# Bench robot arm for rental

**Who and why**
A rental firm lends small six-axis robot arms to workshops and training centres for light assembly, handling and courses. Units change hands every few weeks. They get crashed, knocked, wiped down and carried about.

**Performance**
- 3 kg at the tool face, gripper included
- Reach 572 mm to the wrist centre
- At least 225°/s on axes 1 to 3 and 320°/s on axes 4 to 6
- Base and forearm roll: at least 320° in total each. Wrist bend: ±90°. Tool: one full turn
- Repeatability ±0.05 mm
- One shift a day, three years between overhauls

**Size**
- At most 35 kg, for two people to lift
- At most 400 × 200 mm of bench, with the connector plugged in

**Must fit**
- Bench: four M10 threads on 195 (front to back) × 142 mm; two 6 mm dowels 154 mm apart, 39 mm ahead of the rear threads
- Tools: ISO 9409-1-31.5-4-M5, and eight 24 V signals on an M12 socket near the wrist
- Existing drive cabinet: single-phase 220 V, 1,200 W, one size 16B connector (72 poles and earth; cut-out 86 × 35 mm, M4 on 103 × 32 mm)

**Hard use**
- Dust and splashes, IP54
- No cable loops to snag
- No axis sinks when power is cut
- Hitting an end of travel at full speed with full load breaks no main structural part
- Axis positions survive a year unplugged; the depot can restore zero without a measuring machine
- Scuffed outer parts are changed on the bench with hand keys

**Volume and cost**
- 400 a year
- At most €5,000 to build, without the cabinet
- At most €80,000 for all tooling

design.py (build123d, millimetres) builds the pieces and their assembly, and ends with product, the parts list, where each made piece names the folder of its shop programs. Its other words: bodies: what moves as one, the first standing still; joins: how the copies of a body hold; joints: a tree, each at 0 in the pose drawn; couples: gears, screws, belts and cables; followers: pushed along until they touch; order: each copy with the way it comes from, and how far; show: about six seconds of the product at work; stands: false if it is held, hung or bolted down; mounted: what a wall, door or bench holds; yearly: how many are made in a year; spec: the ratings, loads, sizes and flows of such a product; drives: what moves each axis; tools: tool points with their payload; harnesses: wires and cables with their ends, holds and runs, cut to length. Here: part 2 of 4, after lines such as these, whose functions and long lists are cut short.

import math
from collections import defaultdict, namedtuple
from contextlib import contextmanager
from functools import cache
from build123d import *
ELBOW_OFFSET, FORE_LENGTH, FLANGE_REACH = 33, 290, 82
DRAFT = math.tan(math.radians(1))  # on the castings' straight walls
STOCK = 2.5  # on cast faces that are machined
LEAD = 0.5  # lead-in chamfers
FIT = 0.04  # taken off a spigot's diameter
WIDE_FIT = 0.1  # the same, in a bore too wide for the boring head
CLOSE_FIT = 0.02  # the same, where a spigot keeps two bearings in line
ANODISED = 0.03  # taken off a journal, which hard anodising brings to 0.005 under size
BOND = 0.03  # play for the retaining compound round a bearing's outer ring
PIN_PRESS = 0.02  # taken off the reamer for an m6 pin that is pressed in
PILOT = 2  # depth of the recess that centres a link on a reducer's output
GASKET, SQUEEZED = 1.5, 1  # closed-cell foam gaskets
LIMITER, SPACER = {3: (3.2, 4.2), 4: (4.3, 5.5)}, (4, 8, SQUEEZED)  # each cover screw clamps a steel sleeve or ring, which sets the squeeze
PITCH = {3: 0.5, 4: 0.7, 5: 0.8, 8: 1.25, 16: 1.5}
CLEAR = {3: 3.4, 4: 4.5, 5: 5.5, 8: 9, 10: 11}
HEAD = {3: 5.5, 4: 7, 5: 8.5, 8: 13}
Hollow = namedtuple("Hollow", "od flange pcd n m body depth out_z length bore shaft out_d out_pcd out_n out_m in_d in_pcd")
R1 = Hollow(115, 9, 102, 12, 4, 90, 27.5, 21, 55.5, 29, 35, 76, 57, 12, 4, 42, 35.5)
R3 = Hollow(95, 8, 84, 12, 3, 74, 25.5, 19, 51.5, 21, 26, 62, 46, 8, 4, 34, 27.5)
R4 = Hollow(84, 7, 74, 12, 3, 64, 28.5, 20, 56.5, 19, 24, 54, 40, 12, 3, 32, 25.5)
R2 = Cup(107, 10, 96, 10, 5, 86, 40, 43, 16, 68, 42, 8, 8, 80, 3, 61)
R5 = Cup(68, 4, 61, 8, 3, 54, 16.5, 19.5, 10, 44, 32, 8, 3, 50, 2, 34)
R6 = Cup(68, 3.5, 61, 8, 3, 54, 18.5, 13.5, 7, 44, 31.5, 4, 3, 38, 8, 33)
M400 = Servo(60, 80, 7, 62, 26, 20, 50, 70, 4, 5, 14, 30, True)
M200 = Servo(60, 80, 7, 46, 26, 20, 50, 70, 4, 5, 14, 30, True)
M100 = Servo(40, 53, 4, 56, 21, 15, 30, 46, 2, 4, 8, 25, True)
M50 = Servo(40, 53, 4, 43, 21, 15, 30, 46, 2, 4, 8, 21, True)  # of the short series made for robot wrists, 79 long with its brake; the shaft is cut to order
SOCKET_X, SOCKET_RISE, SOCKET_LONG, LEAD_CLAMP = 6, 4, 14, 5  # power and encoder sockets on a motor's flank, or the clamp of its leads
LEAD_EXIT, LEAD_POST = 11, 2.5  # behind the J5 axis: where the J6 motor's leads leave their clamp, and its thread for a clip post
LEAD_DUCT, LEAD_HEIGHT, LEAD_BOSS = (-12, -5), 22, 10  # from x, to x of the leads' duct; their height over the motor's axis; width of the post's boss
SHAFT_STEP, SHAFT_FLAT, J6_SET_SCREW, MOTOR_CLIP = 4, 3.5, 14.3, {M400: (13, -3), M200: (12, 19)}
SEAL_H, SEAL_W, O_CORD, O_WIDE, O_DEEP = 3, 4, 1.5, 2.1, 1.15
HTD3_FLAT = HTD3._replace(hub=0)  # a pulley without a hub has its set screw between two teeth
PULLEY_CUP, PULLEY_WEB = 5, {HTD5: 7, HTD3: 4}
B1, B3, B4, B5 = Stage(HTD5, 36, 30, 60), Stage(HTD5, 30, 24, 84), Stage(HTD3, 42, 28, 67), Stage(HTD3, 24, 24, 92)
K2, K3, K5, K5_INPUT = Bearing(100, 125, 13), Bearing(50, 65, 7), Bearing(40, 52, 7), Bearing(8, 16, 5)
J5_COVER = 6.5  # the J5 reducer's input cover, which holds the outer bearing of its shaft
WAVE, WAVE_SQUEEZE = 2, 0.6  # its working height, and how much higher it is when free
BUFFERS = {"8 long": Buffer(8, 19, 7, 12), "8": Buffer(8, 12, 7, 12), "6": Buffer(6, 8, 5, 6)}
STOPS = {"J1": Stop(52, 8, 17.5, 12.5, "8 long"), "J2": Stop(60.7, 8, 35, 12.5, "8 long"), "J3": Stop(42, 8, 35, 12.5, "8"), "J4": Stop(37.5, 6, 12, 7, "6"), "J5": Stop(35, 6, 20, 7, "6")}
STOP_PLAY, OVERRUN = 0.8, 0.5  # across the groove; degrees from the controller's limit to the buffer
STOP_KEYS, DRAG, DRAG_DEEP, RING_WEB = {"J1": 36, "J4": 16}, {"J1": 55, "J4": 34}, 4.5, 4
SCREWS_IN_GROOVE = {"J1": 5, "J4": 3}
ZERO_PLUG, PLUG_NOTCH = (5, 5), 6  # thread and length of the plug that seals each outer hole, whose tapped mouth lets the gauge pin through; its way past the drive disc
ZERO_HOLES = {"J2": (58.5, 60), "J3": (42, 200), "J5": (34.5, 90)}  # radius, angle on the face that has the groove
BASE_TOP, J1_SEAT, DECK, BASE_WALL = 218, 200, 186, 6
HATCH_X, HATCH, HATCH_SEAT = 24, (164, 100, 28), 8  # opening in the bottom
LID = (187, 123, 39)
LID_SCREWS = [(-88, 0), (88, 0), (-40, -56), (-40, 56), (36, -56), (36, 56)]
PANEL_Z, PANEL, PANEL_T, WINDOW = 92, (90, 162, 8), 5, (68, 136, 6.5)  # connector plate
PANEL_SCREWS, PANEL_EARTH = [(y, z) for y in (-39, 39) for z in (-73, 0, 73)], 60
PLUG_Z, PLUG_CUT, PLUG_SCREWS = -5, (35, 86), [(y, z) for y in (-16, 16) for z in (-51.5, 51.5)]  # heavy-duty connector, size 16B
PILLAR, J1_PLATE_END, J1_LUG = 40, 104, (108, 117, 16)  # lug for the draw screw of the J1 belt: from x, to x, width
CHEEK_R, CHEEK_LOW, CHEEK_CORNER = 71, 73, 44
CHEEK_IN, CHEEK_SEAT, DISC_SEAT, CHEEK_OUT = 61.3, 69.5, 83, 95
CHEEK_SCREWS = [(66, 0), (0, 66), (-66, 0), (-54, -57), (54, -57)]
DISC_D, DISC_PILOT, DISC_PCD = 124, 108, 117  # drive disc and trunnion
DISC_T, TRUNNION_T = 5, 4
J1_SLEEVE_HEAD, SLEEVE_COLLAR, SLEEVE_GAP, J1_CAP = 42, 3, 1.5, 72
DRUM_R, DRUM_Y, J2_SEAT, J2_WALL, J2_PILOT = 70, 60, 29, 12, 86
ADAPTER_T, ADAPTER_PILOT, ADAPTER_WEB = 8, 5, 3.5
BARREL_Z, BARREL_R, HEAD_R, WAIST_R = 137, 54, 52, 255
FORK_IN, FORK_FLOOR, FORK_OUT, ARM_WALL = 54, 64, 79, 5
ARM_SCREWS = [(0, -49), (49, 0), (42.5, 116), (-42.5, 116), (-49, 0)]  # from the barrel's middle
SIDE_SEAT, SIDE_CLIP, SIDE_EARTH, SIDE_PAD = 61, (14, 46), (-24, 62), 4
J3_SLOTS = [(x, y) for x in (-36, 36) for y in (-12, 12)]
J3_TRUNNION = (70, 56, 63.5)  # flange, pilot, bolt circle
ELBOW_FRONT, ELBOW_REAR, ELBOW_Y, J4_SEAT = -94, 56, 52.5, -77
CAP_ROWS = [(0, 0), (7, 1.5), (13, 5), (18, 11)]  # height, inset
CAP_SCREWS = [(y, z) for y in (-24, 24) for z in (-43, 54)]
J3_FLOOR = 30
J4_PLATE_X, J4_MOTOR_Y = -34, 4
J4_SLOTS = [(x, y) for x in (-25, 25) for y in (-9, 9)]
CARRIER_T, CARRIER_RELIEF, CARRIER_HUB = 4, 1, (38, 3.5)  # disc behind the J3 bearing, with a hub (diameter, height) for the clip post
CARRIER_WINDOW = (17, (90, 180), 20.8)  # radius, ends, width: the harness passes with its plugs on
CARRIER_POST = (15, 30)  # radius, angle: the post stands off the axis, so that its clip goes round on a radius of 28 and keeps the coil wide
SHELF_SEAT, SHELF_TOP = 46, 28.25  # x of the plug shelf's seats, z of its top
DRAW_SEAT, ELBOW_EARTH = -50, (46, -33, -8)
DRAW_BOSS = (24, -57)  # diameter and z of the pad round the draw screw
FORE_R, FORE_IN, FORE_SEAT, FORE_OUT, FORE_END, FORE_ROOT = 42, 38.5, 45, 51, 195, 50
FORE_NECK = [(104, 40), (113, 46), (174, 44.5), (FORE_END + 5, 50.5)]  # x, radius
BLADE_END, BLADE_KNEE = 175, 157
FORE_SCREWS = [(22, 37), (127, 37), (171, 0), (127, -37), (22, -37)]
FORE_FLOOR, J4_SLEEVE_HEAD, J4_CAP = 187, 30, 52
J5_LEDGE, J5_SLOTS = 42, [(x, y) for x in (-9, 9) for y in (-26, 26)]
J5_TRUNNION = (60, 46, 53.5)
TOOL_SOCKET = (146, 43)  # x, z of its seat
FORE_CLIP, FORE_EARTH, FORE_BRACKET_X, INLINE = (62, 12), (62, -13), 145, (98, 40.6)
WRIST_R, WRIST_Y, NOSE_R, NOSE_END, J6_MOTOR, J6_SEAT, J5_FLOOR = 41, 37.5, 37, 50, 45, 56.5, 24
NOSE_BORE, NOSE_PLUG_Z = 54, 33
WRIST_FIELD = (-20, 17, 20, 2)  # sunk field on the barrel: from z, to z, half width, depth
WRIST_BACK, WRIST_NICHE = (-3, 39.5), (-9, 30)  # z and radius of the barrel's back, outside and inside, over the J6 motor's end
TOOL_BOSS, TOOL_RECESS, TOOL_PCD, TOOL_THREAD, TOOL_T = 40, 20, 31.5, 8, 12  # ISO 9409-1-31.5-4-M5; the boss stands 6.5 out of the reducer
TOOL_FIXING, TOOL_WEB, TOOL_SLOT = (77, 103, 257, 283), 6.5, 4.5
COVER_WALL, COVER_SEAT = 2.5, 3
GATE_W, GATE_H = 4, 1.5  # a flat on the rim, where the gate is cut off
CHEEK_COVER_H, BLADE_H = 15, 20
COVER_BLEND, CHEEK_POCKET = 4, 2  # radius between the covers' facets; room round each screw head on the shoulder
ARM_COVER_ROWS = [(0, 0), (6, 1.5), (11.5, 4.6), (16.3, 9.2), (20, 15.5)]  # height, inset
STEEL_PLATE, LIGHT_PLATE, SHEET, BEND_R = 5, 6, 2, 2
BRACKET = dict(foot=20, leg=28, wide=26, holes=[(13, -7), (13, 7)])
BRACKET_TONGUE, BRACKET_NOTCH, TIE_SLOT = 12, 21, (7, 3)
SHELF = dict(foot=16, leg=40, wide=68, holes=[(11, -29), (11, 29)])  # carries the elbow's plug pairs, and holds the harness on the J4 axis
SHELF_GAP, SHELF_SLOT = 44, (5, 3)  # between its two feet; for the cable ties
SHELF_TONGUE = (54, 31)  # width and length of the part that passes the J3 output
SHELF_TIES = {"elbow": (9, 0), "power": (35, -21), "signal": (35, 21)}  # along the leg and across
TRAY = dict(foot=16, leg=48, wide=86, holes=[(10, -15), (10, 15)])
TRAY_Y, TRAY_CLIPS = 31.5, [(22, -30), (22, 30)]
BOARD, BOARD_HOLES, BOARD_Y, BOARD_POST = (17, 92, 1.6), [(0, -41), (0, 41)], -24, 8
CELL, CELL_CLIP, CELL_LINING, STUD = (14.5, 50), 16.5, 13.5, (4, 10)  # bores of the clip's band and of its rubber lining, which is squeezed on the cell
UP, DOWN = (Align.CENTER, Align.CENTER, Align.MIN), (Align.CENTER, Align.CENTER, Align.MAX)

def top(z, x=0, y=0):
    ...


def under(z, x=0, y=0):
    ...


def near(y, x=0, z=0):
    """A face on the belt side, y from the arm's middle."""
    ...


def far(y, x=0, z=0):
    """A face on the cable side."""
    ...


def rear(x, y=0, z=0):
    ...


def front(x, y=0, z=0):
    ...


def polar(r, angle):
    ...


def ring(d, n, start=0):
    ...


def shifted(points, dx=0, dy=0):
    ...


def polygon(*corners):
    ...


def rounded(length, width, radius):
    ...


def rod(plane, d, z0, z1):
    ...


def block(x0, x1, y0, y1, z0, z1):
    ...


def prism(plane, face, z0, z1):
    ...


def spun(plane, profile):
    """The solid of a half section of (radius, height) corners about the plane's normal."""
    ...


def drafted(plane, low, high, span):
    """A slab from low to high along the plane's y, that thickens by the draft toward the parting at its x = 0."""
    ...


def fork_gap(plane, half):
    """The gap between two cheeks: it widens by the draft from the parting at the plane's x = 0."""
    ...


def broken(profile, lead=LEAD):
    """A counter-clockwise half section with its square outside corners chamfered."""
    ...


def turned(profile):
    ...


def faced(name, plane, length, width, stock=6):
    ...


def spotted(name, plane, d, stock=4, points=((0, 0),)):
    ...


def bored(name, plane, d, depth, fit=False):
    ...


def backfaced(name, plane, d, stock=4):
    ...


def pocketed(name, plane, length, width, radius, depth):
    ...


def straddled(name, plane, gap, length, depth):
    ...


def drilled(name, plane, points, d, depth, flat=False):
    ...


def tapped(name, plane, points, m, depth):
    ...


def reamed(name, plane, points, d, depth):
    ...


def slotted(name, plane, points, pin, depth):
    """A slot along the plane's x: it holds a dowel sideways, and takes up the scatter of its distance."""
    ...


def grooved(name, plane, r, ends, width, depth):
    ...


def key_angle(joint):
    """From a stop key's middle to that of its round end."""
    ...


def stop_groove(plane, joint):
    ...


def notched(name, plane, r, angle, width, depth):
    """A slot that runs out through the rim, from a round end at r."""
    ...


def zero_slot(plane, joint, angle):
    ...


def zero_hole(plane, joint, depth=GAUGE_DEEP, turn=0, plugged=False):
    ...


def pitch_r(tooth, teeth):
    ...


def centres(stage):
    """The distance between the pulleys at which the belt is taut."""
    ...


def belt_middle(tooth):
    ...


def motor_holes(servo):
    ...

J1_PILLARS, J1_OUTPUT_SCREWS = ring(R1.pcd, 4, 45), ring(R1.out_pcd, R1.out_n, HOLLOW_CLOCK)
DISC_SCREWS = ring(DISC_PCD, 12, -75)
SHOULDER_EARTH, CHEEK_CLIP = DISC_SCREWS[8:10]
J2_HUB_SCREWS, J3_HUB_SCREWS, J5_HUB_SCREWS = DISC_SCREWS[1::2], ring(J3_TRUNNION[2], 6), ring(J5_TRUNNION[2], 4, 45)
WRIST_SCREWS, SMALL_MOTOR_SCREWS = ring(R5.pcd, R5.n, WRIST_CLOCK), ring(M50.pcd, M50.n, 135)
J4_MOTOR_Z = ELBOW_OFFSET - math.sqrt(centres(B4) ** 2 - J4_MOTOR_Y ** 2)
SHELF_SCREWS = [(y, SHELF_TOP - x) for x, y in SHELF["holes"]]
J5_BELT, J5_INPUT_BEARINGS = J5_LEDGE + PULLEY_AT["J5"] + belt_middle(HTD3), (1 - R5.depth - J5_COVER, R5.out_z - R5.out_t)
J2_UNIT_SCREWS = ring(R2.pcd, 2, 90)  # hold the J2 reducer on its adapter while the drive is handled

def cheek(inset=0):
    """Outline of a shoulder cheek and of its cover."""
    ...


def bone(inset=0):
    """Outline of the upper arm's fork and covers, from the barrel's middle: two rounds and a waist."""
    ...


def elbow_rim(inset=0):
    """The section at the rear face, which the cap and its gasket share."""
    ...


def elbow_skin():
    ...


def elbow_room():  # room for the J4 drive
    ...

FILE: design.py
def make_elbow():
    skin, room, out = elbow_skin(), elbow_room(), FORK_IN - R3.out_z
    with BuildPart() as elbow:
        add(skin)
        add(room, mode=Mode.SUBTRACT)
        faced("drive face", near(ELBOW_Y), 112, 112, 4)
        bored("recess for the J3 flange", near(ELBOW_Y), R3.od + 2, ELBOW_Y - out - 7)
        bored("recess for the J3 nose", near(out + 7), R3.body + 3, 7 - PILOT)
        bored("pilot for the J3 output", near(out + PILOT), R3.out_d, PILOT, fit=True)
        bored("shaft clearance", near(out), R3.shaft + 4, 8)
        drilled("J3 output screws", near(out), ring(R3.out_pcd, R3.out_n), CLEAR[R3.out_m], 8)
        faced("bearing face", far(ELBOW_Y), 112, 112, 4)
        bored("bearing seat", far(ELBOW_Y), K3.od + BOND, K3.b + CARRIER_T, fit=True)
        bored("bearing shoulder", far(ELBOW_Y - K3.b - CARRIER_T), K3.od - 4, 5)
        spotted("seats of the J3 screws", far(-J3_FLOOR), 58, 3)
        stop_groove(far(ELBOW_Y), "J3")
        zero_hole(far(ELBOW_Y), "J3")
        faced("front rim", front(ELBOW_FRONT, 0, ELBOW_OFFSET), 110, 110, 4)
        bored("recess for the J4 flange", front(ELBOW_FRONT, 0, ELBOW_OFFSET), R4.od + 2, J4_SEAT - ELBOW_FRONT)
        bored("J4 reducer seat", front(J4_SEAT, 0, ELBOW_OFFSET), R4.body, 10, fit=True)
        tapped("J4 reducer screws", front(J4_SEAT, 0, ELBOW_OFFSET), ring(R4.pcd, R4.n), R4.m, 10.5)
        zero_slot(front(ELBOW_FRONT, 0, ELBOW_OFFSET), "J4", 180)
        faced("cap face", rear(ELBOW_REAR, 0, 5), 112, 124, 4)
        pocketed("pads of the motor plate", rear(J4_PLATE_X + 3, J4_MOTOR_Y, J4_MOTOR_Z), 62, 35, 8.5, 3)
        tapped("motor plate screws", rear(J4_PLATE_X, J4_MOTOR_Y, J4_MOTOR_Z), J4_SLOTS, 4, 12)
        tapped("cap screws", rear(ELBOW_REAR), CAP_SCREWS, 3, 8)
        drilled("earth seat", rear(ELBOW_REAR, *ELBOW_EARTH[1:]), [(0, 0)], 12, ELBOW_REAR - ELBOW_EARTH[0], flat=True)
        tapped("earth screw", rear(*ELBOW_EARTH), [(0, 0)], 4, 7.5)
        spotted("plug shelf seats", rear(SHELF_SEAT), 18, ELBOW_REAR - SHELF_SEAT, SHELF_SCREWS)
        tapped("plug shelf screws", rear(SHELF_SEAT), SHELF_SCREWS, 4, 11.5)
        spotted("pad of the draw screw", under(DRAW_BOSS[1], J4_PLATE_X + LIGHT_PLATE / 2), DRAW_BOSS[0] + 3, 3)
        spotted("draw screw seat", under(DRAW_SEAT, J4_PLATE_X + LIGHT_PLATE / 2), 8, 7)
        drilled("draw screw", under(DRAW_SEAT, J4_PLATE_X + LIGHT_PLATE / 2), [(0, 0)], CLEAR[3], 7)
    return elbow.part


@cache
def forearm_skin():
    with BuildPart() as box:
        with BuildSketch(Plane.XZ):
            SlotCenterPoint((FORE_END, 0), (0, 0), 2 * FORE_R)
        extrude(amount=60, both=True)
        add(drafted(Plane.ZY, -FORE_OUT - 2, FORE_OUT + 2, FORE_R), mode=Mode.INTERSECT)
        add(spun(Plane((0, 0, 0), (0, 0, 1), (1, 0, 0)), [(0, -50), (80, -50), (80, 139), (38, 197), (0, 197)]), mode=Mode.INTERSECT)
    with BuildPart() as skin:
        with BuildSketch(Plane.XZ) as half:
            Polygon((FORE_NECK[0][0], 0), (FORE_NECK[-1][0], 0), *FORE_NECK[::-1], align=None)
            fillet(half.vertices().filter_by_position(Axis.X, 110, 120), 8)
            fillet(half.vertices().filter_by_position(Axis.X, 160, 180), 90)
        revolve(axis=Axis.X)
        add(box.part)
        add(drafted(Plane.ZX, -99, FORE_END + 2, 50), mode=Mode.INTERSECT)
        slot = polygon((-50, -50), (FORE_ROOT + 20, -50), (FORE_ROOT + 0.5, -29), (FORE_ROOT, 0), (FORE_ROOT + 0.5, 29), (FORE_ROOT + 20, 50), (-50, 50))
        add(fork_gap(Plane.ZY, FORE_IN - 2) & prism(Plane.XZ, slot, -60, 60), mode=Mode.SUBTRACT)
    return skin.part


@cache
def forearm_room():  # room for the J5 motor and the plugs
    high, wide, root = FORE_R - ARM_WALL, 36, FORE_ROOT + 8
    with BuildPart() as room:
        add(prism(Plane.XZ, polygon((root, -28), (root + 8, -high), (160, -high), (160, high), (root + 8, high), (root, 28)), -wide, wide))
        fillet(room.edges().filter_by(Axis.X), 4)
        add(spun(rear(0), [(0, 108), (35, 108), (40, 116), (39.5, FORE_FLOOR - 5), (30, FORE_FLOOR - 5), (27, FORE_FLOOR - 2), (0, FORE_FLOOR - 2)]) & block(0, 200, -wide, wide, -50, 50))
        add(rod(top(0, TOOL_SOCKET[0]), 26, high - 1, 50), mode=Mode.SUBTRACT)
        for side in (near, far):  # the sunk field under each blue cover
            add(prism(side(0, 97), rounded(114, 62, 10), FORE_SEAT + 0.5, FORE_OUT + 4))
        add(prism(far(0, 103), rounded(66, 60, 8), 30, FORE_OUT))
        add(prism(near(0, centres(B5)), rounded(M50.size + 6, M50.size + 3, 4), 30, FORE_OUT))
        add(prism(near(0, centres(B5) - M50.size / 2), rounded(22, 28, 3), 30, FORE_OUT))
        add(rod(rear(0), J4_SLEEVE_HEAD - 2 * STOCK, FORE_FLOOR - 5, FORE_END + 4))
        add(rod(rear(0), J4_CAP - 2 * STOCK, FORE_ROOT - 2, root + 2))
    return room.part


def make_forearm():
    skin, room, (flange, pilot, _) = forearm_skin(), forearm_room(), J5_TRUNNION
    with BuildPart() as forearm:
        add(skin)
        add(room, mode=Mode.SUBTRACT)
        faced("cover face", near(FORE_OUT, 70), 230, 90, 4)
        tapped("cover screws", near(FORE_OUT), FORE_SCREWS, 3, 8)
        bored("recess for the J5 flange", near(FORE_OUT), R5.od + 2, FORE_OUT - FORE_SEAT)
        bored("J5 reducer seat", near(FORE_SEAT), R5.body, 9.5, fit=True)
        tapped("J5 reducer screws", near(FORE_SEAT), WRIST_SCREWS, R5.m, 10)
        pocketed("seat of the motor plate", near(FORE_OUT, centres(B5)), 62, 66, 6.5, FORE_OUT - J5_LEDGE)
        tapped("motor plate screws", near(J5_LEDGE, centres(B5)), J5_SLOTS, 4, 8)
        faced("cover face", far(FORE_OUT, 70), 230, 90, 4)
        tapped("cover screws", far(FORE_OUT), [(-x, z) for x, z in FORE_SCREWS], 3, 8)
        bored("recess for the trunnion", far(FORE_OUT), flange + 1, FORE_OUT - FORE_SEAT)
        bored("trunnion seat", far(FORE_SEAT), pilot, 9.5, fit=True)
        tapped("trunnion screws", far(FORE_SEAT), J5_HUB_SCREWS, 3, 10)
        reamed("stop pin", far(FORE_OUT, STOPS["J5"].r), [(0, 0)], STOPS["J5"].pin - PIN_PRESS, FORE_OUT - FORE_IN + 1)
        zero_hole(far(FORE_OUT), "J5", FORE_OUT - FORE_IN + 1, -90, plugged=True)
        pocketed("seats of clip and bracket", far(FORE_SEAT + 1, 101), 105, 38, 6.5, 2)
        tapped("clip, earth and bracket screws", far(FORE_SEAT - 1), [*[(-x, z) for x, z in (FORE_CLIP, FORE_EARTH)], *[(-FORE_BRACKET_X, y) for _, y in BRACKET["holes"]]], 4, 10)
        faced("neck face", rear(FORE_END), 106, 106, 4)
        bored("pilot for the J4 output", rear(FORE_END), R4.out_d, PILOT, fit=True)
        bored("recess for the sleeve's collar", rear(FORE_END - PILOT), J4_SLEEVE_HEAD + 4, SLEEVE_COLLAR)
        bored("sleeve seat", rear(FORE_END - PILOT - SLEEVE_COLLAR), J4_SLEEVE_HEAD, 7, fit=True)
        drilled("J4 output screws", rear(FORE_END - PILOT), ring(R4.out_pcd, R4.out_n), CLEAR[R4.out_m], 9)
        stop_groove(rear(FORE_END), "J4")
        zero_slot(rear(FORE_END), "J4", 0)
        spotted("cap face", front(FORE_ROOT + 1), J4_CAP + 4, 2)
        straddled("inner faces of the fork", front(-FORE_R), 2 * FORE_IN, 2 * FORE_R + 2, FORE_R + FORE_ROOT - 2)
        bored("cap seat", front(FORE_ROOT + 1), J4_CAP, 8, fit=True)
        backfaced("seats of the J4 screws", rear(FORE_FLOOR), R4.out_pcd + 7, 3)
        spotted("tool socket seat", top(TOOL_SOCKET[1], TOOL_SOCKET[0]), 25)
        tapped("tool socket", top(TOOL_SOCKET[1], TOOL_SOCKET[0]), [(0, 0)], 16, 12)
    return forearm.part


@cache
def wrist_skin():
    z0, z1, half, depth = WRIST_FIELD
    band = spun(Plane((0, 0, 0), (0, 0, -1), (0, 1, 0)), [(WRIST_R - depth, depth - half), (WRIST_R + 3, -half - 3), (WRIST_R + 3, half + 3), (WRIST_R - depth, half - depth)])
    fields = [band & prism(Plane.XZ, polygon((30 * way, z0 + 1), (50 * way, z0 - 2), (50 * way, z1 + 2), (30 * way, z1 - 1)), -50, 50) for way in (-1, 1)]
    with BuildPart() as skin:
        add(rod(Plane((0, 0, 0), (0, 0, -1), (0, 1, 0)), 2 * WRIST_R, -45, 45))
        add(Solid.make_cone(WRIST_R - 0.8, NOSE_R - 0.3, NOSE_END + 5))
        add(rod(Plane((0, 0, WRIST_BACK[0]), (0, 0, -1), (0, 1, 0)), 2 * WRIST_BACK[1], -45, 45))
        add(fields, mode=Mode.SUBTRACT)
        add(drafted(Plane.XY, -WRIST_Y - 2, WRIST_Y + 2, WRIST_R), mode=Mode.INTERSECT)
        add(drafted(Plane.XZ, -99, NOSE_END + 2, NOSE_R), mode=Mode.INTERSECT)
    return skin.part


@cache
def wrist_room():  # room for the J6 motor
    with BuildPart() as room:
        add(rod(far(0), 2 * (WRIST_R - WRIST_FIELD[3]) - 9, 2 - J5_FLOOR, WRIST_Y - K5.b - 4))
        add(rod(far(0, 0, WRIST_NICHE[0]), 2 * WRIST_NICHE[1], 2 - J5_FLOOR, WRIST_Y - K5.b - 4))
        add(prism(top(0, 0, 2.5), rounded(54, 2 * J5_FLOOR + 1, 10), 0, J6_MOTOR - 2))
        add(rod(Plane.XY, NOSE_BORE - 4, J6_MOTOR - 4, NOSE_END + 4))
        add(rod(far(0), K5.od - 8, 0, WRIST_Y + 4))
    return room.part


def make_wrist():
    skin, room, out = wrist_skin(), wrist_room(), FORE_SEAT + R5.flange - R5.out_z
    with BuildPart() as wrist:
        add(skin)
        add(room, mode=Mode.SUBTRACT)
        faced("drive face", near(WRIST_Y, 0, 5), 88, 100, 4)
        bored("recess for the J5 nose", near(WRIST_Y), R5.body + 2, WRIST_Y - out - PILOT)
        bored("pilot for the J5 output", near(out + PILOT), R5.out_d, PILOT, fit=True)
        drilled("J5 output screws", near(out), ring(R5.out_pcd, R5.out_n), CLEAR[R5.out_m], 9)
        faced("bearing face", far(WRIST_Y, 0, 5), 88, 100, 4)
        bored("bearing seat", far(WRIST_Y), K5.od + BOND, K5.b, fit=True)
        bored("bearing shoulder", far(WRIST_Y - K5.b), K5.od - 3, 5)
        spotted("seats of the J5 screws", far(-J5_FLOOR), R5.out_pcd + 8, 3)
        stop_groove(far(WRIST_Y), "J5")
        zero_hole(far(WRIST_Y), "J5")
        faced("nose face", top(NOSE_END), 80, 80, 4)
        bored("adapter seat", top(NOSE_END), NOSE_BORE, NOSE_END - J6_MOTOR + 3, fit=True)
        tapped("J6 reducer screws", top(NOSE_END), WRIST_SCREWS, R6.m, 8)
        zero_slot(top(NOSE_END), "J6", 180)
        tapped("leak test port", rear(NOSE_R + 2, 0, NOSE_PLUG_Z), [(0, 0)], 5, 14)
    return wrist.part


# ================================================================ moulded covers: each stands on its rim at z = 0
def notch(r, slope, z0, z1):
    """A round-ended slot that runs out along +x, of radius r at the screw's seat."""
    def section(z):
        s = r + slope * (z - COVER_SEAT)
        return Wire([Edge.make_three_point_arc((0, s, z), (-s, 0, z), (0, -s, z)), *Wire.make_polygon([(0, -s, z), (12 + s, -s, z), (12 + s, s, z), (0, s, z)], close=False).edges()])
    return Solid.make_loft([section(z0), section(z1)], ruled=True)


def gate_of(dome):
    """The middle of a cover's lower rim."""
    box = dome.bounding_box()
    return round(box.center().X), box.min.Y


def pocketed_cover(outer, room, screws, ways, m, round_head=0.6):
    """Outside and inside of a cover whose screws sit in pockets at its rim."""
    places, r = [Pos(*p) * Rot(0, 0, way) for p, way in zip(screws, ways)], HEAD[m] / 2 + round_head
    x, y = gate_of(outer)
    with BuildPart() as outside:
        add([outer, block(x - GATE_W / 2, x + GATE_W / 2, y - 0.1, y + 1, 0, GATE_H)])
        add([p * notch(r, 2 * DRAFT, COVER_SEAT, 25) for p in places], mode=Mode.SUBTRACT)
        add([rod(Plane(p), LIMITER[m][1] - 0.08, -1, COVER_SEAT + 1) for p in places], mode=Mode.SUBTRACT)
    with BuildPart() as inside:
        add(room)
        add([p * notch(r + 2, 2 * DRAFT, -2, 25) for p in places], mode=Mode.SUBTRACT)
    return outside.part, inside.part


def shell_of(outside, inside):
    with BuildPart() as cover:
        add(outside)
        add(inside, mode=Mode.SUBTRACT)
    return cover.part


def cheek_dome(wall):
    """Crowned from bottom to top, with a facet at front and back."""
    outline, h = cheek(0.4 + wall), CHEEK_COVER_H - wall
    with BuildPart() as dome:
        extrude(outline, h + 2, taper=8)
        with BuildSketch(Plane.YZ):
            with BuildLine():
                ThreePointArc((-78, h - 9.5), (0, h), (78, h - 9.5))
                Polyline((78, h - 9.5), (78, 30), (-78, 30), (-78, h - 9.5))
            make_face()
        extrude(amount=90, both=True, mode=Mode.SUBTRACT)
        for way in (-1, 1):
            split(bisect_by=Plane((43 * way, 0, h), z_dir=(0.25 * way, 0.012, 1)), keep=Keep.BOTTOM)
        crown = Shell(dome.faces().filter_by(lambda f: f.normal_at().Z > 0.5))
        fillet([e for e in crown.edges() if math.hypot(e.center().X, e.center().Y) > CHEEK_R - 10], COVER_BLEND - wall)
    return dome.part


@cache
def shoulder_cover_bodies():
    return pocketed_cover(cheek_dome(0), cheek_dome(COVER_WALL), CHEEK_SCREWS, (0, 90, 180, 225, 315), 4, CHEEK_POCKET)


def make_shoulder_cover():
    return shell_of(*shoulder_cover_bodies())


def arm_dome(wall):
    scale_h = 1 - wall / ARM_COVER_ROWS[-1][0]
    sections = [top(h * scale_h) * bone(0.3 + inset + wall * (1 - h / 30)) for h, inset in ARM_COVER_ROWS]
    with BuildPart() as dome:
        loft(sections)
    return dome.part


@cache
def arm_cover_bodies():
    return pocketed_cover(arm_dome(0), arm_dome(COVER_WALL), ARM_SCREWS, (270, 0, 350, 190, 180), 4)


def make_arm_cover():
    return shell_of(*arm_cover_bodies())


@cache
def blade(inset=0):
    """Outline of a forearm cover."""
    r, knee = FORE_R - 0.6 - inset, BLADE_KNEE - inset / 2
    with BuildSketch() as outline:
        with BuildLine():
            Line((0, -r), (knee, -r))
            ThreePointArc((knee, -r), (BLADE_END - inset, 0), (knee, r))
            Line((knee, r), (0, r))
            ThreePointArc((0, r), (-r, 0), (0, -r))
        make_face()
        fillet(outline.vertices().group_by(Axis.X)[-1], 18 - inset)
    return outline.face()


def blade_dome(wall):
    """A flat band along the middle, with a facet toward each edge and end."""
    outline, h = blade(wall), BLADE_H - wall
    with BuildPart() as dome:
        extrude(outline, h, taper=14)
        for at, way in (((0, 17), (0, 0.46)), ((0, -17), (0, -0.46)), ((-14, 0), (-0.42, 0)), ((158, 0), (0.6, 0))):
            split(bisect_by=Plane((*at, BLADE_H), z_dir=(*way, 1)).offset(-wall), keep=Keep.BOTTOM)
        fillet(dome.edges().filter_by(lambda e: e.bounding_box().min.Z > 1), COVER_BLEND - wall)
    return dome.part


@cache
def forearm_cover_bodies():
    return pocketed_cover(blade_dome(0), blade_dome(COVER_WALL), FORE_SCREWS, (90, 90, 0, 270, 270), 3)


def make_forearm_cover():
    return shell_of(*forearm_cover_bodies())


def cap_dome(wall):
    scale_h = 1 - wall / CAP_ROWS[-1][0]
    with BuildPart() as dome:
        loft([top(h * scale_h) * elbow_rim(0.3 + inset + wall * (1 - h / 30)) for h, inset in CAP_ROWS])
    return dome.part


@cache
def elbow_cap_bodies():
    return pocketed_cover(cap_dome(0), cap_dome(COVER_WALL), CAP_SCREWS, (250, 110, 290, 70), 3)


def make_elbow_cap():
    return shell_of(*elbow_cap_bodies())


# ================================================================ flat and bent parts
def gasket(outer, inner, screws, hole):
    with BuildPart() as seal:
        with BuildSketch():
            add(outer)
            add(inner, mode=Mode.SUBTRACT)
            with Locations(*screws):
                Circle(hole / 2 + 2.5)
                Circle(hole / 2, mode=Mode.SUBTRACT)
            add(outer, mode=Mode.INTERSECT)
        extrude(amount=GASKET)
    return seal.part


def make_shoulder_gasket():
    return gasket(cheek(0.4), cheek(5.5), CHEEK_SCREWS, LIMITER[4][1])


def make_arm_gasket():
    return gasket(bone(0.3), bone(4.5), ARM_SCREWS, LIMITER[4][1])


def make_forearm_gasket():
    return gasket(blade(), blade(4), FORE_SCREWS, LIMITER[3][1])


def make_cap_gasket():
    return gasket(elbow_rim(0.3), elbow_rim(5), CAP_SCREWS, LIMITER[3][1])


def make_panel_gasket():
    return gasket(rounded(*PANEL), rounded(*WINDOW), PANEL_SCREWS, SPACER[1])


def make_bottom_gasket():
    return gasket(rounded(*LID), rounded(*HATCH), LID_SCREWS, SPACER[1])

def tapped_through(name, thickness, points, m):
    tapped(name, top(thickness), points, m, thickness + 2 * PITCH[m])


def bottom_plate_blank():
    with BuildSketch() as blank:
        RectangleRounded(*LID)
        with Locations(*LID_SCREWS):
            Circle(CLEAR[4] / 2, mode=Mode.SUBTRACT)
    return blank.face()


def make_bottom_plate():
    with BuildPart() as plate:
        extrude(bottom_plate_blank(), SHEET)
    return plate.part


def connector_plate_blank():
    with BuildSketch() as blank:
        RectangleRounded(*PANEL)
        with Locations(*PANEL_SCREWS):
            Circle(CLEAR[4] / 2, mode=Mode.SUBTRACT)
        with Locations((0, PLUG_Z)):  # cut-out of a size 16B bulkhead housing
            RectangleRounded(*PLUG_CUT, 3, mode=Mode.SUBTRACT)
    return blank.face()


def make_connector_plate():
    with BuildPart() as plate:
        extrude(connector_plate_blank(), PANEL_T)
        tapped_through("connector screws", PANEL_T, shifted(PLUG_SCREWS, 0, PLUG_Z), 4)
        tapped_through("tray screws", PANEL_T, [(TRAY_Y - x, y) for x, y in TRAY["holes"]], 3)
        tapped_through("earth screw", PANEL_T, [(0, PANEL_EARTH)], 4)
        tapped_through("board posts", PANEL_T, shifted(BOARD_HOLES, BOARD_Y), 3)
    return plate.part


def j1_plate_blank():
    """Origin on J1."""
    with BuildSketch() as blank:
        Polygon((-46, -45), (48, -45), (97, -32), (J1_PLATE_END, -10), (J1_PLATE_END, 10), (97, 32), (48, 45), (-46, 45), align=None)
        fillet(blank.vertices(), 9)
        Circle(17, mode=Mode.SUBTRACT)
        with Locations((centres(B1), 0)):
            Circle(M400.pilot / 2 + 0.2, mode=Mode.SUBTRACT)
        with Locations(*J1_PILLARS):
            SlotCenterToCenter(4, CLEAR[5], mode=Mode.SUBTRACT)
    return blank.face()


def make_j1_motor_plate():
    with BuildPart() as plate:
        extrude(j1_plate_blank(), STEEL_PLATE)
        tapped_through("motor screws", STEEL_PLATE, shifted(motor_holes(M400), centres(B1)), M400.m)
        tapped("draw screw", rear(J1_PLATE_END, 0, STEEL_PLATE / 2), [(0, 0)], 3, 9)
    return plate.part


def j3_plate_blank():
    """Origin on the motor, y toward J3."""
    with BuildSketch() as blank:
        Circle(BARREL_R - ARM_WALL - 2)
        Circle(M200.pilot / 2 + 0.2, mode=Mode.SUBTRACT)
        with Locations(*[p for p in ARM_SCREWS if p[1] <= 0]):
            Circle(7.5, mode=Mode.SUBTRACT)
        with Locations(*J3_SLOTS):
            SlotCenterToCenter(3, CLEAR[4], rotation=90, mode=Mode.SUBTRACT)
    return blank.face()


def make_j3_motor_plate():
    with BuildPart() as plate:
        extrude(j3_plate_blank(), STEEL_PLATE)
        tapped_through("motor screws", STEEL_PLATE, motor_holes(M200), M200.m)
    return plate.part


def j4_plate_blank():
    """Origin on the motor."""
    with BuildSketch() as blank:
        Polygon((-22, -22), (22, -22), (30, -14), (30, 15), (22, 22), (-22, 22), (-29.7, 15), (-29.7, -14), align=None)
        fillet(blank.vertices(), 4)
        Circle(M100.pilot / 2 + 0.2, mode=Mode.SUBTRACT)
        with Locations(*J4_SLOTS):
            SlotCenterToCenter(3, CLEAR[4], rotation=90, mode=Mode.SUBTRACT)
    return blank.face()


def make_j4_motor_plate():
    with BuildPart() as plate:
        extrude(j4_plate_blank(), LIGHT_PLATE)
        tapped_through("motor screws", LIGHT_PLATE, SMALL_MOTOR_SCREWS, M100.m)
        tapped("draw screw", near(22, -J4_MOTOR_Y, LIGHT_PLATE / 2), [(0, 0)], 3, 9)
    return plate.part


def j5_plate_blank():
    with BuildSketch() as blank:
        RectangleRounded(44, 64, 6)
        Circle(M50.pilot / 2 + 0.2, mode=Mode.SUBTRACT)
        with Locations(*J5_SLOTS):
            SlotCenterToCenter(4, CLEAR[4], mode=Mode.SUBTRACT)
    return blank.face()


def make_j5_motor_plate():
    with BuildPart() as plate:
        extrude(j5_plate_blank(), LIGHT_PLATE)
        tapped_through("motor screws", LIGHT_PLATE, SMALL_MOTOR_SCREWS, M50.m)
    return plate.part


def angle_part(foot, leg, wide, holes):
    """A bent angle: the foot lies on z = 0 along +x, the leg's back on x = 0."""
    with BuildPart() as angle:
        with BuildSketch(Plane.XZ) as section:
            Polygon((0, 0), (foot, 0), (foot, SHEET), (SHEET, SHEET), (SHEET, leg), (0, leg), align=None)
            fillet(section.vertices().sort_by_distance((0, 0))[1], BEND_R)
            fillet(section.vertices().sort_by_distance((0, 0))[0], BEND_R + SHEET)
        extrude(amount=wide / 2, both=True)
    return angle.part


def make_cable_bracket():
    angle = angle_part(**BRACKET)
    with BuildPart() as bracket:
        add(angle)
        with Locations(*BRACKET["holes"]):
            Hole(CLEAR[4] / 2)
        with BuildSketch(Plane.YZ):  # the cable tie goes round the bar between two slots
            with Locations(*[(y, BRACKET_NOTCH) for y in (-BRACKET_TONGUE / 2, BRACKET_TONGUE / 2)]):
                SlotOverall(*TIE_SLOT, rotation=90)
        extrude(amount=SHEET, mode=Mode.SUBTRACT)
    return bracket.part


def shelf_slots():
    """Each cable tie goes round the bar between two slots."""
    return [(y + way * BRACKET_TONGUE / 2, z) for z, y in SHELF_TIES.values() for way in (-1, 1)]


def make_plug_shelf():
    angle = angle_part(**SHELF)
    with BuildPart() as shelf:
        add(angle)
        with Locations(*SHELF["holes"]):
            Hole(CLEAR[4] / 2)
        with BuildSketch(Plane.YZ):
            with Locations((0, SHELF["leg"])):
                Rectangle(SHELF["wide"], 2 * SHELF_TONGUE[1])
                Rectangle(SHELF_TONGUE[0], 2 * SHELF_TONGUE[1], mode=Mode.SUBTRACT)
            Rectangle(SHELF_GAP, 2 * (BEND_R + SHEET))
            with Locations(*shelf_slots()):
                SlotOverall(*SHELF_SLOT, rotation=90)
        extrude(amount=SHELF["foot"], mode=Mode.SUBTRACT)
    return shelf.part


def make_battery_tray():
    angle = angle_part(**TRAY)
    with BuildPart() as tray:
        add(angle)
        with Locations(*TRAY["holes"]):
            Hole(CLEAR[3] / 2)
        with BuildSketch(Plane.YZ):  # for the studs of the cell clips
            with Locations(*[(y, z) for z, y in TRAY_CLIPS]):
                Circle(STUD[0] / 2)
        extrude(amount=SHEET, mode=Mode.SUBTRACT)
    return tray.part


def make_battery_board():
    with BuildPart() as board:
        Box(*BOARD, align=UP)
        with Locations(*BOARD_HOLES):
            Hole(1.6)
    return board.part


def make_drive_disc():
    """Joins the J2 output to the near cheek; z = 0 on the cheek."""
    face, pilot = J2_SEAT + ADAPTER_T + R2.out_z - DISC_SEAT, (DISC_PILOT - WIDE_FIT) / 2
    with BuildPart() as disc:
        turned([(R2.out_d / 2, face - PILOT), (pilot, face - PILOT), (pilot, 0), (DISC_D / 2, 0), (DISC_D / 2, DISC_T), (10, DISC_T), (10, face), (R2.out_d / 2, face)])
        drilled("output screws", top(DISC_T), ring(R2.out_pcd, R2.out_n), CLEAR[R2.out_m], DISC_T - face + 1)
        notched("way for gauge pin and plug", top(DISC_T), *ZERO_HOLES["J2"], PLUG_NOTCH, DISC_T + 0.5)
        drilled("cheek screws", top(DISC_T), DISC_SCREWS, CLEAR[4], DISC_T + 1)
    return disc.part


def trunnion(bearing, flange, pilot, gap, bore):
    """Carries a support bearing's inner ring and lets the cables through; z = 0 on the cheek."""
    seat, journal, end = (pilot - (WIDE_FIT if pilot > 100 else FIT)) / 2, (bearing.d - ANODISED) / 2, -gap - WAVE - bearing.b
    turned([(bore / 2 + 1.5, end), (journal, end), (journal, -gap), (seat, -gap), (seat, 0), (flange / 2, 0), (flange / 2, TRUNNION_T),
            (bore / 2 + 2, TRUNNION_T), (bore / 2, TRUNNION_T - 2), (bore / 2, end + 1.5)])


def make_j2_trunnion():
    with BuildPart() as hub:
        trunnion(K2, DISC_D, DISC_PILOT, CHEEK_SEAT - DRUM_Y - WAVE, K2.d - 8)
        drilled("flange screws", top(TRUNNION_T), [*J2_HUB_SCREWS, SHOULDER_EARTH], CLEAR[4], TRUNNION_T + 1)
    return hub.part


def make_j3_trunnion():
    flange, pilot, _ = J3_TRUNNION
    with BuildPart() as hub:
        trunnion(K3, flange, pilot, SIDE_SEAT - ELBOW_Y - WAVE, K3.d - 8)
        drilled("flange screws", top(TRUNNION_T), J3_HUB_SCREWS, CLEAR[3], TRUNNION_T + 1)
    return hub.part


def make_j5_trunnion():
    flange, pilot, _ = J5_TRUNNION
    with BuildPart() as hub:
        trunnion(K5, flange, pilot, FORE_SEAT - WRIST_Y - WAVE, K5.d - 8)
        drilled("flange screws", top(TRUNNION_T), J5_HUB_SCREWS, CLEAR[3], TRUNNION_T + 1)
    return hub.part


def make_j3_cable_carrier():
    """Turns with the elbow, under the bearing's outer ring at z = 0. A key reaches the J3 output screws through its holes and window."""
    r, (hub, high), (_, (start, end), _) = (K3.od - FIT) / 2, CARRIER_HUB, CARRIER_WINDOW
    keyholes = [polar(R3.out_pcd / 2, angle) for angle in range(0, 360, 360 // R3.out_n) if not start <= angle <= end]
    with BuildPart() as carrier:
        turned([(0, -CARRIER_T - high), (hub / 2, -CARRIER_T - high), (hub / 2, -CARRIER_T), (r, -CARRIER_T), (r, 0), (0, 0)])
        bored("relief for the inner ring", top(0), K3.od - 4, CARRIER_RELIEF)
        grooved("cable window", top(0), *CARRIER_WINDOW, high + CARRIER_T + 0.5)
        drilled("key holes", top(0), keyholes, HEAD[R3.out_m], CARRIER_T + 0.5)
        tapped("clip post", top(-CARRIER_RELIEF), [polar(*CARRIER_POST)], 4, high + CARRIER_T + 1)
    return carrier.part


def pilot_seal(servo):
    """The corner of an adapter's section that takes the O-ring round the motor's pilot."""
    r = servo.pilot / 2
    return [(r, O_DEEP), (r + O_WIDE, O_DEEP), (r + O_WIDE, 0)]


def make_j2_motor_adapter():
    """z = 0 on the motor's face."""
    face, seat, spigot = ADAPTER_PILOT + ADAPTER_T, R2.spigot / 2, (J2_PILOT - CLOSE_FIT) / 2
    with BuildPart() as adapter:
        turned([*pilot_seal(M400), (spigot, 0), (spigot, ADAPTER_PILOT), (R2.od / 2, ADAPTER_PILOT), (R2.od / 2, face), (seat + O_WIDE, face), (seat + O_WIDE, face - O_DEEP),
                (seat, face - O_DEEP), (seat, face - R2.depth - 0.5), (M400.pilot / 2, face - R2.depth - 0.5)])
        tapped("motor screws", under(0), motor_holes(M400), M400.m, face - 1)
        drilled("reducer screws", under(ADAPTER_PILOT), ring(R2.pcd, R2.n), CLEAR[R2.m], ADAPTER_T + 1)
        drilled("counterbores", under(ADAPTER_PILOT), J2_UNIT_SCREWS, 8, ADAPTER_T - ADAPTER_WEB, flat=True)
        drilled("unit screws", under(face - ADAPTER_WEB), J2_UNIT_SCREWS, CLEAR[4], ADAPTER_WEB + 1)
    return adapter.part


def make_wrist_ring():
    """The J6 motor's adapter; z = 0 on the motor's face."""
    nose, face, seat, spigot = NOSE_END - J6_MOTOR, J6_SEAT - J6_MOTOR, R6.spigot / 2, (NOSE_BORE - FIT) / 2
    with BuildPart() as adapter:
        turned([*pilot_seal(M50), (spigot, 0), (spigot, nose), (NOSE_R, nose), (NOSE_R - 1.5, face), (seat + O_WIDE, face), (seat + O_WIDE, face - O_DEEP),
                (seat, face - O_DEEP), (seat, face - R6.depth - 0.5), (M50.pilot / 2, face - R6.depth - 0.5)])
        tapped("motor screws", under(0), SMALL_MOTOR_SCREWS, M50.m, 8)
        drilled("reducer screws", under(nose), WRIST_SCREWS, CLEAR[R6.m], face - nose + 1)
    return adapter.part


def make_tool_flange():
    """ISO 9409-1-31.5-4-M5: boss 40 h8, recess 20 H7, pin hole 5 H7; z = 0 on the J6 output."""
    fixing, dowel, boss = [polar(R6.out_pcd / 2, a) for a in TOOL_FIXING], [(-R6.out_pcd / 2, 0)], TOOL_BOSS / 2 - 0.01
    with BuildPart() as flange:
        turned([(0, 0), (boss, 0), (boss, TOOL_T), (0, TOOL_T)])
        bored("centring recess", top(TOOL_T), TOOL_RECESS, 6, fit=True)
        tapped("tool screws", top(TOOL_T), ring(TOOL_PCD, 4, 45), 5, TOOL_THREAD)
        reamed("tool pin", top(TOOL_T), [(TOOL_PCD / 2, 0)], 5, 7)
        drilled("counterbores", top(TOOL_T), fixing, 6, TOOL_T - TOOL_WEB, flat=True)
        drilled("output screws", top(TOOL_WEB), fixing, CLEAR[3], TOOL_WEB + 1)
        drilled("sight hole over the dowel", top(TOOL_T), dowel, 2.8, TOOL_T + 1)
        slotted("dowel slot", under(0), dowel, 3, TOOL_SLOT)
    return flange.part


def grooves(tooth, teeth, z0, z1):
    """The grooves of a round-tooth pulley, the first along +x."""
    r, w = pitch_r(tooth, teeth) - tooth.land - tooth.depth + tooth.groove / 2, tooth.groove / 2
    outline = Wire([Edge.make_three_point_arc((r, w), (r - w, 0), (r, -w)), *Wire.make_polygon([(r, -w), (r + 2, -w - 0.4), (r + 2, w + 0.4), (r, w)], close=False).edges()])
    groove = prism(Plane.XY, Face(outline), z0, z1)
    return [Rot(0, 0, 360 * k / teeth) * groove for k in range(teeth)]


def reducer_pulley(stage, unit):
    """Sits on a hollow reducer's input end, at z = 0."""
    r, web = pitch_r(stage.tooth, stage.driven) - stage.tooth.land, PULLEY_WEB[stage.tooth]
    with BuildPart() as pulley:
        turned([(unit.in_d / 2, -PULLEY_CUP), (r, -PULLEY_CUP), (r, web), (unit.bore / 2, web), (unit.bore / 2, 0), (unit.in_d / 2, 0)])
        drilled("input screws", under(0), ring(unit.in_pcd, 6), CLEAR[3] - 0.2, web + 0.5)
        add(grooves(stage.tooth, stage.driven, -PULLEY_CUP, web), mode=Mode.SUBTRACT)
    return pulley.part


def make_j1_reducer_pulley():
    return reducer_pulley(B1, R1)


def make_j3_reducer_pulley():
    return reducer_pulley(B3, R3)


def make_j4_reducer_pulley():
    return reducer_pulley(B4, R4)


def cable_sleeve(unit, head, high, length):
    """Lines a spinning hollow shaft; its head sits in the next link, above the output face at z = 0."""
    r, bore = unit.bore / 2 - 1, unit.bore / 2 - 2.5
    with BuildPart() as sleeve:
        turned([(bore + 0.6, -length), (r, -length), (r, SLEEVE_GAP), (head / 2 + 1.8, SLEEVE_GAP), (head / 2 + 1.8, SLEEVE_COLLAR), (head / 2 + 0.04, SLEEVE_COLLAR),
                (head / 2 + 0.04, high), (bore + 5, high), (bore + 1.5, high - 2), (bore, high - 5), (bore, 1.5 - length)])
    return sleeve.part


def make_j1_cable_sleeve():
    return cable_sleeve(R1, J1_SLEEVE_HEAD, 14, 68)


def make_j4_cable_sleeve():
    return cable_sleeve(R4, J4_SLEEVE_HEAD, 10, 65)


def ring_screws(joint, unit):
    """The reducer's screws that lie under a stop ring's groove, and those that hold the ring too."""
    count = SCREWS_IN_GROOVE[joint]
    screws = ring(unit.pcd, unit.n, -180 / unit.n * (count - 1))
    return screws[:count], screws[count:]


def stop_ring(joint, unit, recess):
    """Stands on a hollow reducer's flange at z = 0, and ends level with the rim of its recess."""
    (under_groove, holding), stop, high, end = ring_screws(joint, unit), STOPS[joint], recess - unit.flange, DRAG[joint] + key_angle(joint)
    inner, outer, head = unit.body / 2 + 0.1, unit.od / 2 + 0.7, HEAD[unit.m] + 1
    with BuildPart() as part:
        turned([(inner, 0), (outer, 0), (outer, high), (inner, high)])
        grooved("groove for the stop key", top(high), stop.r, (-end, end), stop.pin + STOP_PLAY, DRAG_DEEP)
        drilled("room for screw heads", top(high), under_groove, head, high + 0.5, flat=True)
        drilled("counterbores", top(high), holding, head, high - RING_WEB, flat=True)
        drilled("reducer screws", top(RING_WEB), holding, CLEAR[unit.m], RING_WEB + 0.5)
    return part.part


def make_j1_stop_ring():
    return stop_ring("J1", R1, BASE_TOP - J1_SEAT)


def make_j4_stop_ring():
    return stop_ring("J4", R4, J4_SEAT - ELBOW_FRONT)


def make_j1_stop_key():
    """Follows its grooves about the origin, and is long enough not to cock between them."""
    stop, half = STOPS["J1"], key_angle("J1")
    with BuildPart() as key:
        with BuildSketch():
            SlotArc(Edge.make_three_point_arc(polar(stop.r, -half), (stop.r, 0), polar(stop.r, half)), stop.pin)
        extrude(amount=stop.length)
    return key.part


def make_j4_stop_key():
    """A slice of round-edged flat bar."""
    with BuildPart() as key:
        with BuildSketch():
            SlotOverall(STOP_KEYS["J4"], STOPS["J4"].pin)
        extrude(amount=STOPS["J4"].length)
    return key.part


def make_stop_buffer(size):
    """Its round back lies in the groove's end, its hollow face takes the pin from +x, and its flanks have room to bulge."""
    pin, length, width, thick = BUFFERS[size]
    r = (pin + STOP_PLAY) / 2
    with BuildPart() as buffer:
        with BuildSketch():
            Circle(r)
            Rectangle(length - 1, 2 * r, align=(Align.MIN, Align.CENTER))
            Rectangle(2 * length, width, mode=Mode.INTERSECT)
            with Locations((length, 0)):
                Circle(r, mode=Mode.SUBTRACT)
        extrude(amount=thick)
    return buffer.part


# ================================================================ bought parts
def sleeve_of(profile):
    with BuildPart() as part:
        revolve(Plane.XZ * polygon(*profile), Axis.Z)
    return part.part


def pins(plane, points, d, z0, z1):
    return [plane.location * Pos(*p) * rod(Plane.XY, d, z0, z1) for p in points]


def seat_ring_z(u):
    """Where the O-ring lies that seals a reducer's body in its seat."""
    return -4 if isinstance(u, Hollow) else u.flange + 3


def seat_groove(u):
    r, z = u.body / 2, seat_ring_z(u)
    return spun(Plane.XY, [(r - O_DEEP, z - O_WIDE / 2), (r, z - O_WIDE / 2), (r, z + O_WIDE / 2), (r - O_DEEP, z + O_WIDE / 2)])


def make_hollow_housing(u):
    """Circular spline and the output bearing's outer ring; z = 0 on the flange's seat."""
    r, nose, well, hole = (u.body - FIT) / 2, u.out_z - 3, u.out_d / 2 + 0.4, u.shaft / 2 + 0.4
    with BuildPart() as case:
        revolve(Plane.XZ * polygon((hole, -u.depth), (r - 0.8, -u.depth), (r, 0.8 - u.depth), (r, 0), (u.od / 2, 0), (u.od / 2, u.flange), (r, u.flange), (r, nose),
                                   (u.out_d / 2 + SEAL_H, nose), (u.out_d / 2 + SEAL_H, nose - SEAL_W), (well, nose - SEAL_W), (well, 2), (hole, 2)), Axis.Z)
        add(seat_groove(u), mode=Mode.SUBTRACT)
        add(pins(Plane.XY, ring(u.pcd, u.n), u.m + 0.5, 0, u.flange), mode=Mode.SUBTRACT)
    return case.part


def make_hollow_output(u):
    with BuildPart() as disc:
        revolve(Plane.XZ * polygon(*broken([(u.shaft / 2 + 0.4, 2.3), ((u.out_d - FIT) / 2, 2.3), ((u.out_d - FIT) / 2, u.out_z), (u.shaft / 2 + 0.4, u.out_z)])), Axis.Z)
        add(pins(top(u.out_z), ring(u.out_pcd, u.out_n), u.out_m, -2.5 * u.out_m, 0), mode=Mode.SUBTRACT)
    return disc.part


def input_end(u):
    return u.out_z + 1 - u.length


def make_hollow_input(u):
    low, r = input_end(u), (u.in_d - FIT) / 2
    with BuildPart() as shaft:
        revolve(Plane.XZ * polygon((u.bore / 2, low), (r, low), (r, -u.depth - 0.4), (u.shaft / 2, -u.depth - 0.4), (u.shaft / 2, u.out_z + 1), (u.bore / 2, u.out_z + 1)), Axis.Z)
        add(pins(top(low), ring(u.in_pcd, 6), 3, 0, 5.5), mode=Mode.SUBTRACT)
    return shaft.part


def make_cup_housing(u):
    """z = 0 on the flange's motor side."""
    r, back, cup, well, floor = (u.body - FIT) / 2, (u.spigot - FIT) / 2, u.wave / 2 + 1, u.out_d / 2 + 0.4, u.out_z - u.out_t - 0.3
    with BuildPart() as case:
        revolve(Plane.XZ * polygon((cup, -u.depth), (back, -u.depth), (back, 0), (u.od / 2, 0), (u.od / 2, u.flange), (r, u.flange), (r, u.nose - 0.8), (r - 0.8, u.nose),
                                   (u.out_d / 2 + SEAL_H, u.nose), (u.out_d / 2 + SEAL_H, u.nose - SEAL_W), (well, u.nose - SEAL_W), (well, floor), (cup, floor)), Axis.Z)
        if u is R2:
            add(pins(Plane.XY, J2_UNIT_SCREWS, 4, 0, u.flange), mode=Mode.SUBTRACT)
        if u is R5:  # closed by the input cover
            seat, end = K5_INPUT.od / 2, -u.depth - J5_COVER
            revolve(Plane.XZ * polygon((seat - 1, end), (seat + 4, end), (seat + 7, end + 3.5), (back, end + 3.5), (back, -u.depth), (seat, -u.depth), (seat, end + 1), (seat - 1, end + 1)), Axis.Z)
            add(seat_groove(u), mode=Mode.SUBTRACT)
        add(pins(Plane.XY, ring(u.pcd, u.n), u.m + 0.5, 0, u.flange), mode=Mode.SUBTRACT)
    return case.part


def output_holes(u):
    return [polar(u.out_pcd / 2, a) for a in TOOL_FIXING] if u is R6 else ring(u.out_pcd, u.out_n)


def output_thread(u):
    return min(u.out_t - 1, 10)


def make_cup_output(u):
    """The output bearing's inner ring, with the flexspline."""
    r, low, cup = (u.out_d - FIT) / 2, u.out_z - u.out_t, u.wave / 2 + 0.1
    with BuildPart() as disc:
        if u is R6:  # its hardened, ground collar runs in the seal and centres the tool flange, on the dry side; all its holes are blind, and a relief takes the motor shaft's end
            seat, end = TOOL_BOSS / 2, u.nose + LEAD
            revolve(Plane.XZ * polygon((0, low + 4), (6, low + 4), (6, low), (r, low), (r, u.nose), (r - LEAD, end), (seat + LEAD, end), (seat, u.nose), (seat, u.out_z), (0, u.out_z)), Axis.Z)
            add(rod(top(u.out_z, -u.out_pcd / 2), 3, -4, 0), mode=Mode.SUBTRACT)
        else:
            revolve(Plane.XZ * polygon((0, low), (r, low), (r, u.out_z - LEAD), (r - LEAD, u.out_z), (0, u.out_z)), Axis.Z)
        if u is R5:  # seat of the input shaft's inner bearing
            add(rod(top(low), K5_INPUT.od, 0, K5_INPUT.b) + rod(top(low), K5_INPUT.od - 2, 0, K5_INPUT.b + 1), mode=Mode.SUBTRACT)
        revolve(Plane.XZ * polygon((cup, 0.5 - u.depth), (cup + 0.6, 0.5 - u.depth), (cup + 0.6, low), (cup, low)), Axis.Z)
        add(pins(top(u.out_z), output_holes(u), u.out_m, -output_thread(u), 0), mode=Mode.SUBTRACT)
    return disc.part


def keyway(servo, z0, z1):
    """For the 5 x 5 key, DIN 6885, of a 14 mm shaft."""
    return block(0, servo.shaft / 2 + 2.3, -2.51, 2.51, z0, z1)


def make_j2_wave_generator():
    """z = 0 on the motor's face."""
    r, bore, end = R2.wave / 2, M400.shaft / 2, M400.shaft_l + 0.5
    with BuildPart() as plug:
        revolve(Plane.XZ * polygon((bore, SHAFT_STEP), (13, SHAFT_STEP), (13, 12), (r, 12), (r, 22), (r - 3, 22), (r - 3, 20), (r - 6, 20), (r - 6, 22), (13, 22), (13, end), (bore, end)), Axis.Z)
        add(keyway(M400, 0, end), mode=Mode.SUBTRACT)
    return plug.part


def make_j6_wave_generator():
    r, bore = R6.wave / 2, M50.shaft / 2
    with BuildPart() as plug:
        revolve(Plane.XZ * polygon((bore, SHAFT_STEP), (6, SHAFT_STEP), (6, 4.5), (r, 4.5), (r, 11.5), (8, 11.5), (8, 17), (bore, 17)), Axis.Z)
        add(rod(rear(0, 0, J6_SET_SCREW), 3, 0, 9), mode=Mode.SUBTRACT)
    return plug.part


def make_j5_input_shaft():
    """The wave generator, on a shaft with a sealed bearing on each side of it."""
    (outer, inner), r, end = J5_INPUT_BEARINGS, K5_INPUT.d / 2, FORE_SEAT + R5.flange - J5_BELT - belt_middle(HTD3_FLAT)
    low, tip = outer + K5_INPUT.b, inner + K5_INPUT.b
    with BuildPart() as shaft:
        revolve(Plane.XZ * polygon((0, end), (r - 0.01, end), (r - 0.01, outer), (r, outer), (r, low), (r + 1, low), (r + 1, low + 1), (R5.wave / 2, low + 1),
                                   (R5.wave / 2, inner - 1), (r + 1, inner - 1), (r + 1, inner), (r, inner), (r, tip), (0, tip)), Axis.Z)
        add(block(SHAFT_FLAT, 9, -9, 9, end, outer - 2), mode=Mode.SUBTRACT)
    return shaft.part


def make_oil_seal(d, od):
    """Its lip lies on d; z = 0 on its outer face."""
    r, big = d / 2, od / 2
    return sleeve_of([(r + 0.6, 0), (r + 0.6, -1.5), (r, -2.8), (r + 0.9, -3.4), (r + 1.3, -1), (big - 0.9, -1), (big - 0.9, -SEAL_W), (big, -SEAL_W), (big, 0)])


def make_o_ring(bore, cord):
    with BuildPart() as seal:
        Torus((bore + cord) / 2, cord / 2)
    return seal.part


def motor_length(s):
    return s.stator + s.brake + s.encoder


def socket_mouth(s):
    return -s.stator - s.brake - 2


def make_stator(s):
    """Flange, frame and windings; z = 0 on the flange, the shaft toward +z."""
    with BuildPart() as frame:
        with BuildSketch():
            Rectangle(s.size, s.size)
            Circle(s.corner / 2, mode=Mode.INTERSECT)
        extrude(amount=-s.stator)
        Cylinder((s.pilot - FIT) / 2, 3 if s.size > 50 else 2.5, align=UP)
        with BuildSketch(top(-s.flange)):  # flutes for the screws
            with PolarLocations(s.pcd / 2 + 5, 4, 45):
                SlotCenterToCenter(10, HEAD[s.m] + 1.5)
        extrude(amount=-s.stator, mode=Mode.SUBTRACT)
        add(pins(Plane.XY, motor_holes(s), CLEAR[s.m], -s.flange, 0), mode=Mode.SUBTRACT)
        add([rod(Plane.XY, s.size / 2 + 1, -s.stator, -s.flange - 3), rod(Plane.XY, s.shaft + 3.1, -s.flange - 4, 3)], mode=Mode.SUBTRACT)
    return frame.part


def make_rotor(s):
    r, step, end = s.shaft / 2 - 0.01, s.shaft / 2 + 1.5, -s.stator - s.brake - 4
    with BuildPart() as rotor:
        revolve(Plane.XZ * polygon((0, end), (r, end), (r, 2 - s.stator), (s.size / 4, 2 - s.stator), (s.size / 4, -s.flange - 3.3), (step, -s.flange - 3.3), (step, SHAFT_STEP), (r, SHAFT_STEP),
                                   (r, s.shaft_l - LEAD), (r - LEAD, s.shaft_l), (0, s.shaft_l)), Axis.Z)
        if s.shaft > 10:  # key and tapped end
            add(block(0, r + 2, -2.5, 2.5, 8, s.shaft_l - 2))
            add(rod(top(s.shaft_l), 5, -10, 0), mode=Mode.SUBTRACT)
        else:
            add(block(SHAFT_FLAT, 9, -9, 9, 8, s.shaft_l), mode=Mode.SUBTRACT)
    return rotor.part


def make_brake(s):
    r, bore, end = s.pcd / 2 - HEAD[s.m] / 2 - 1, s.shaft / 2 + 0.05, -s.stator - s.brake
    return sleeve_of([(bore, end), (r, end), (r, -s.stator), (bore, -s.stator)])


def make_encoder(s):
    """End cover with the encoder, and the block with the power and encoder sockets."""
    r, lid, end, mouth = s.pcd / 2 - HEAD[s.m] / 2 - 2, -s.stator - s.brake, -motor_length(s), socket_mouth(s)
    edge = 3 if s.size > 50 else 5
    with BuildPart() as cap:
        revolve(Plane.XZ * polygon((0, end), (r - edge, end), (r, end + edge), (r, lid), (r - 3, lid), (r - 3, lid - 6), (0, lid - 6)), Axis.Z)
        if s.sockets:
            y = s.size / 2 + SOCKET_RISE
            add(block(-12, 12, r - 6, y + 4.5, lid - 2, lid - 2 + SOCKET_LONG) - rod(Plane.XY, 2 * r + 2, lid, 0) - rod(Plane.XY, 2 * r - 2, end, 0))
            add([block(x - 5.1, x + 5.1, y - 3.6, y + 3.6, mouth - 6.5, mouth + 6.5) for x in (-SOCKET_X, SOCKET_X)], mode=Mode.SUBTRACT)
        else:  # a duct along the brake clamps the leads' jackets, and has a thread for their clip post, to the robot maker's order
            face, post = s.size / 2 + LEAD_CLAMP, -J6_MOTOR - LEAD_POST
            duct = block(*LEAD_DUCT, r - 6, face, lid - 4, -s.stator) & rod(Plane.XY, s.corner, end, 0)
            add(duct - rod(Plane.XY, 2 * r + 2, lid, 0) - rod(Plane.XY, 2 * r - 2, end, 0))
            add(block(-LEAD_BOSS / 2, LEAD_BOSS / 2, r + 1, face, post - LEAD_BOSS / 2, -s.stator))
            add(rod(far(face, 0, post), 4, r + 1 - face, 0), mode=Mode.SUBTRACT)
        if s is M400:  # a bar for a cable tie, to the robot maker's order
            add([block(12, 19, 32.5, 35, lid + 9, lid + 12), block(15.5, 19, 32.5, 35, lid - 2, lid + 12)])
        if s in MOTOR_CLIP:  # a thread for a cable clip, likewise
            add(rod(top(end, *MOTOR_CLIP[s]), 4, 0, 8), mode=Mode.SUBTRACT)
    return cap.part


def make_flanged_pulley(tooth, teeth, servo):
    """z = 0 on the hub's end, the set screw along +x."""
    r, hub, low = pitch_r(tooth, teeth) - tooth.land, pulley_hub(servo), tooth.hub + tooth.flange
    with BuildPart() as pulley:
        add(rod(Plane.XY, 2 * r, low, low + tooth.face))
        add(grooves(tooth, teeth, low, low + tooth.face), mode=Mode.SUBTRACT)
        add([rod(Plane.XY, 2 * hub, 0, low), *[rod(top(z), 2 * r + 4.4, 0, tooth.flange) for z in (tooth.hub, low + tooth.face)]])
        Hole(servo.shaft / 2)
        add(rod(rear(0, 0, set_screw_z(tooth)), servo.m - 1, 0, r), mode=Mode.SUBTRACT)
        if servo.shaft > 10:
            add(keyway(servo, 0, 30), mode=Mode.SUBTRACT)
    return pulley.part


def set_screw_z(tooth):
    return tooth.hub / 2 or belt_middle(tooth)


def pulley_hub(servo):
    return servo.shaft + 0.5


def belt_place(stage, s):
    """The point and the outward angle at s along the pitch line, from the back of the driven pulley at the origin; the driver lies along +x."""
    r1, r2, c = pitch_r(stage.tooth, stage.driven), pitch_r(stage.tooth, stage.driver), centres(stage)
    a = math.asin((r1 - r2) / c)
    whole, wrap, run = stage.teeth * stage.tooth.pitch, r1 * (math.pi / 2 + a), c * math.cos(a)
    s %= whole
    side, s = (1, s) if s <= whole / 2 else (-1, whole - s)
    turn = math.pi - min(s, wrap) / r1 - max(s - wrap - run, 0) / r2
    share = min(max(s - wrap, 0) / run, 1)
    r = r1 + (r2 - r1) * share
    return c * share + r * math.cos(turn), side * r * math.sin(turn), side * math.degrees(turn)
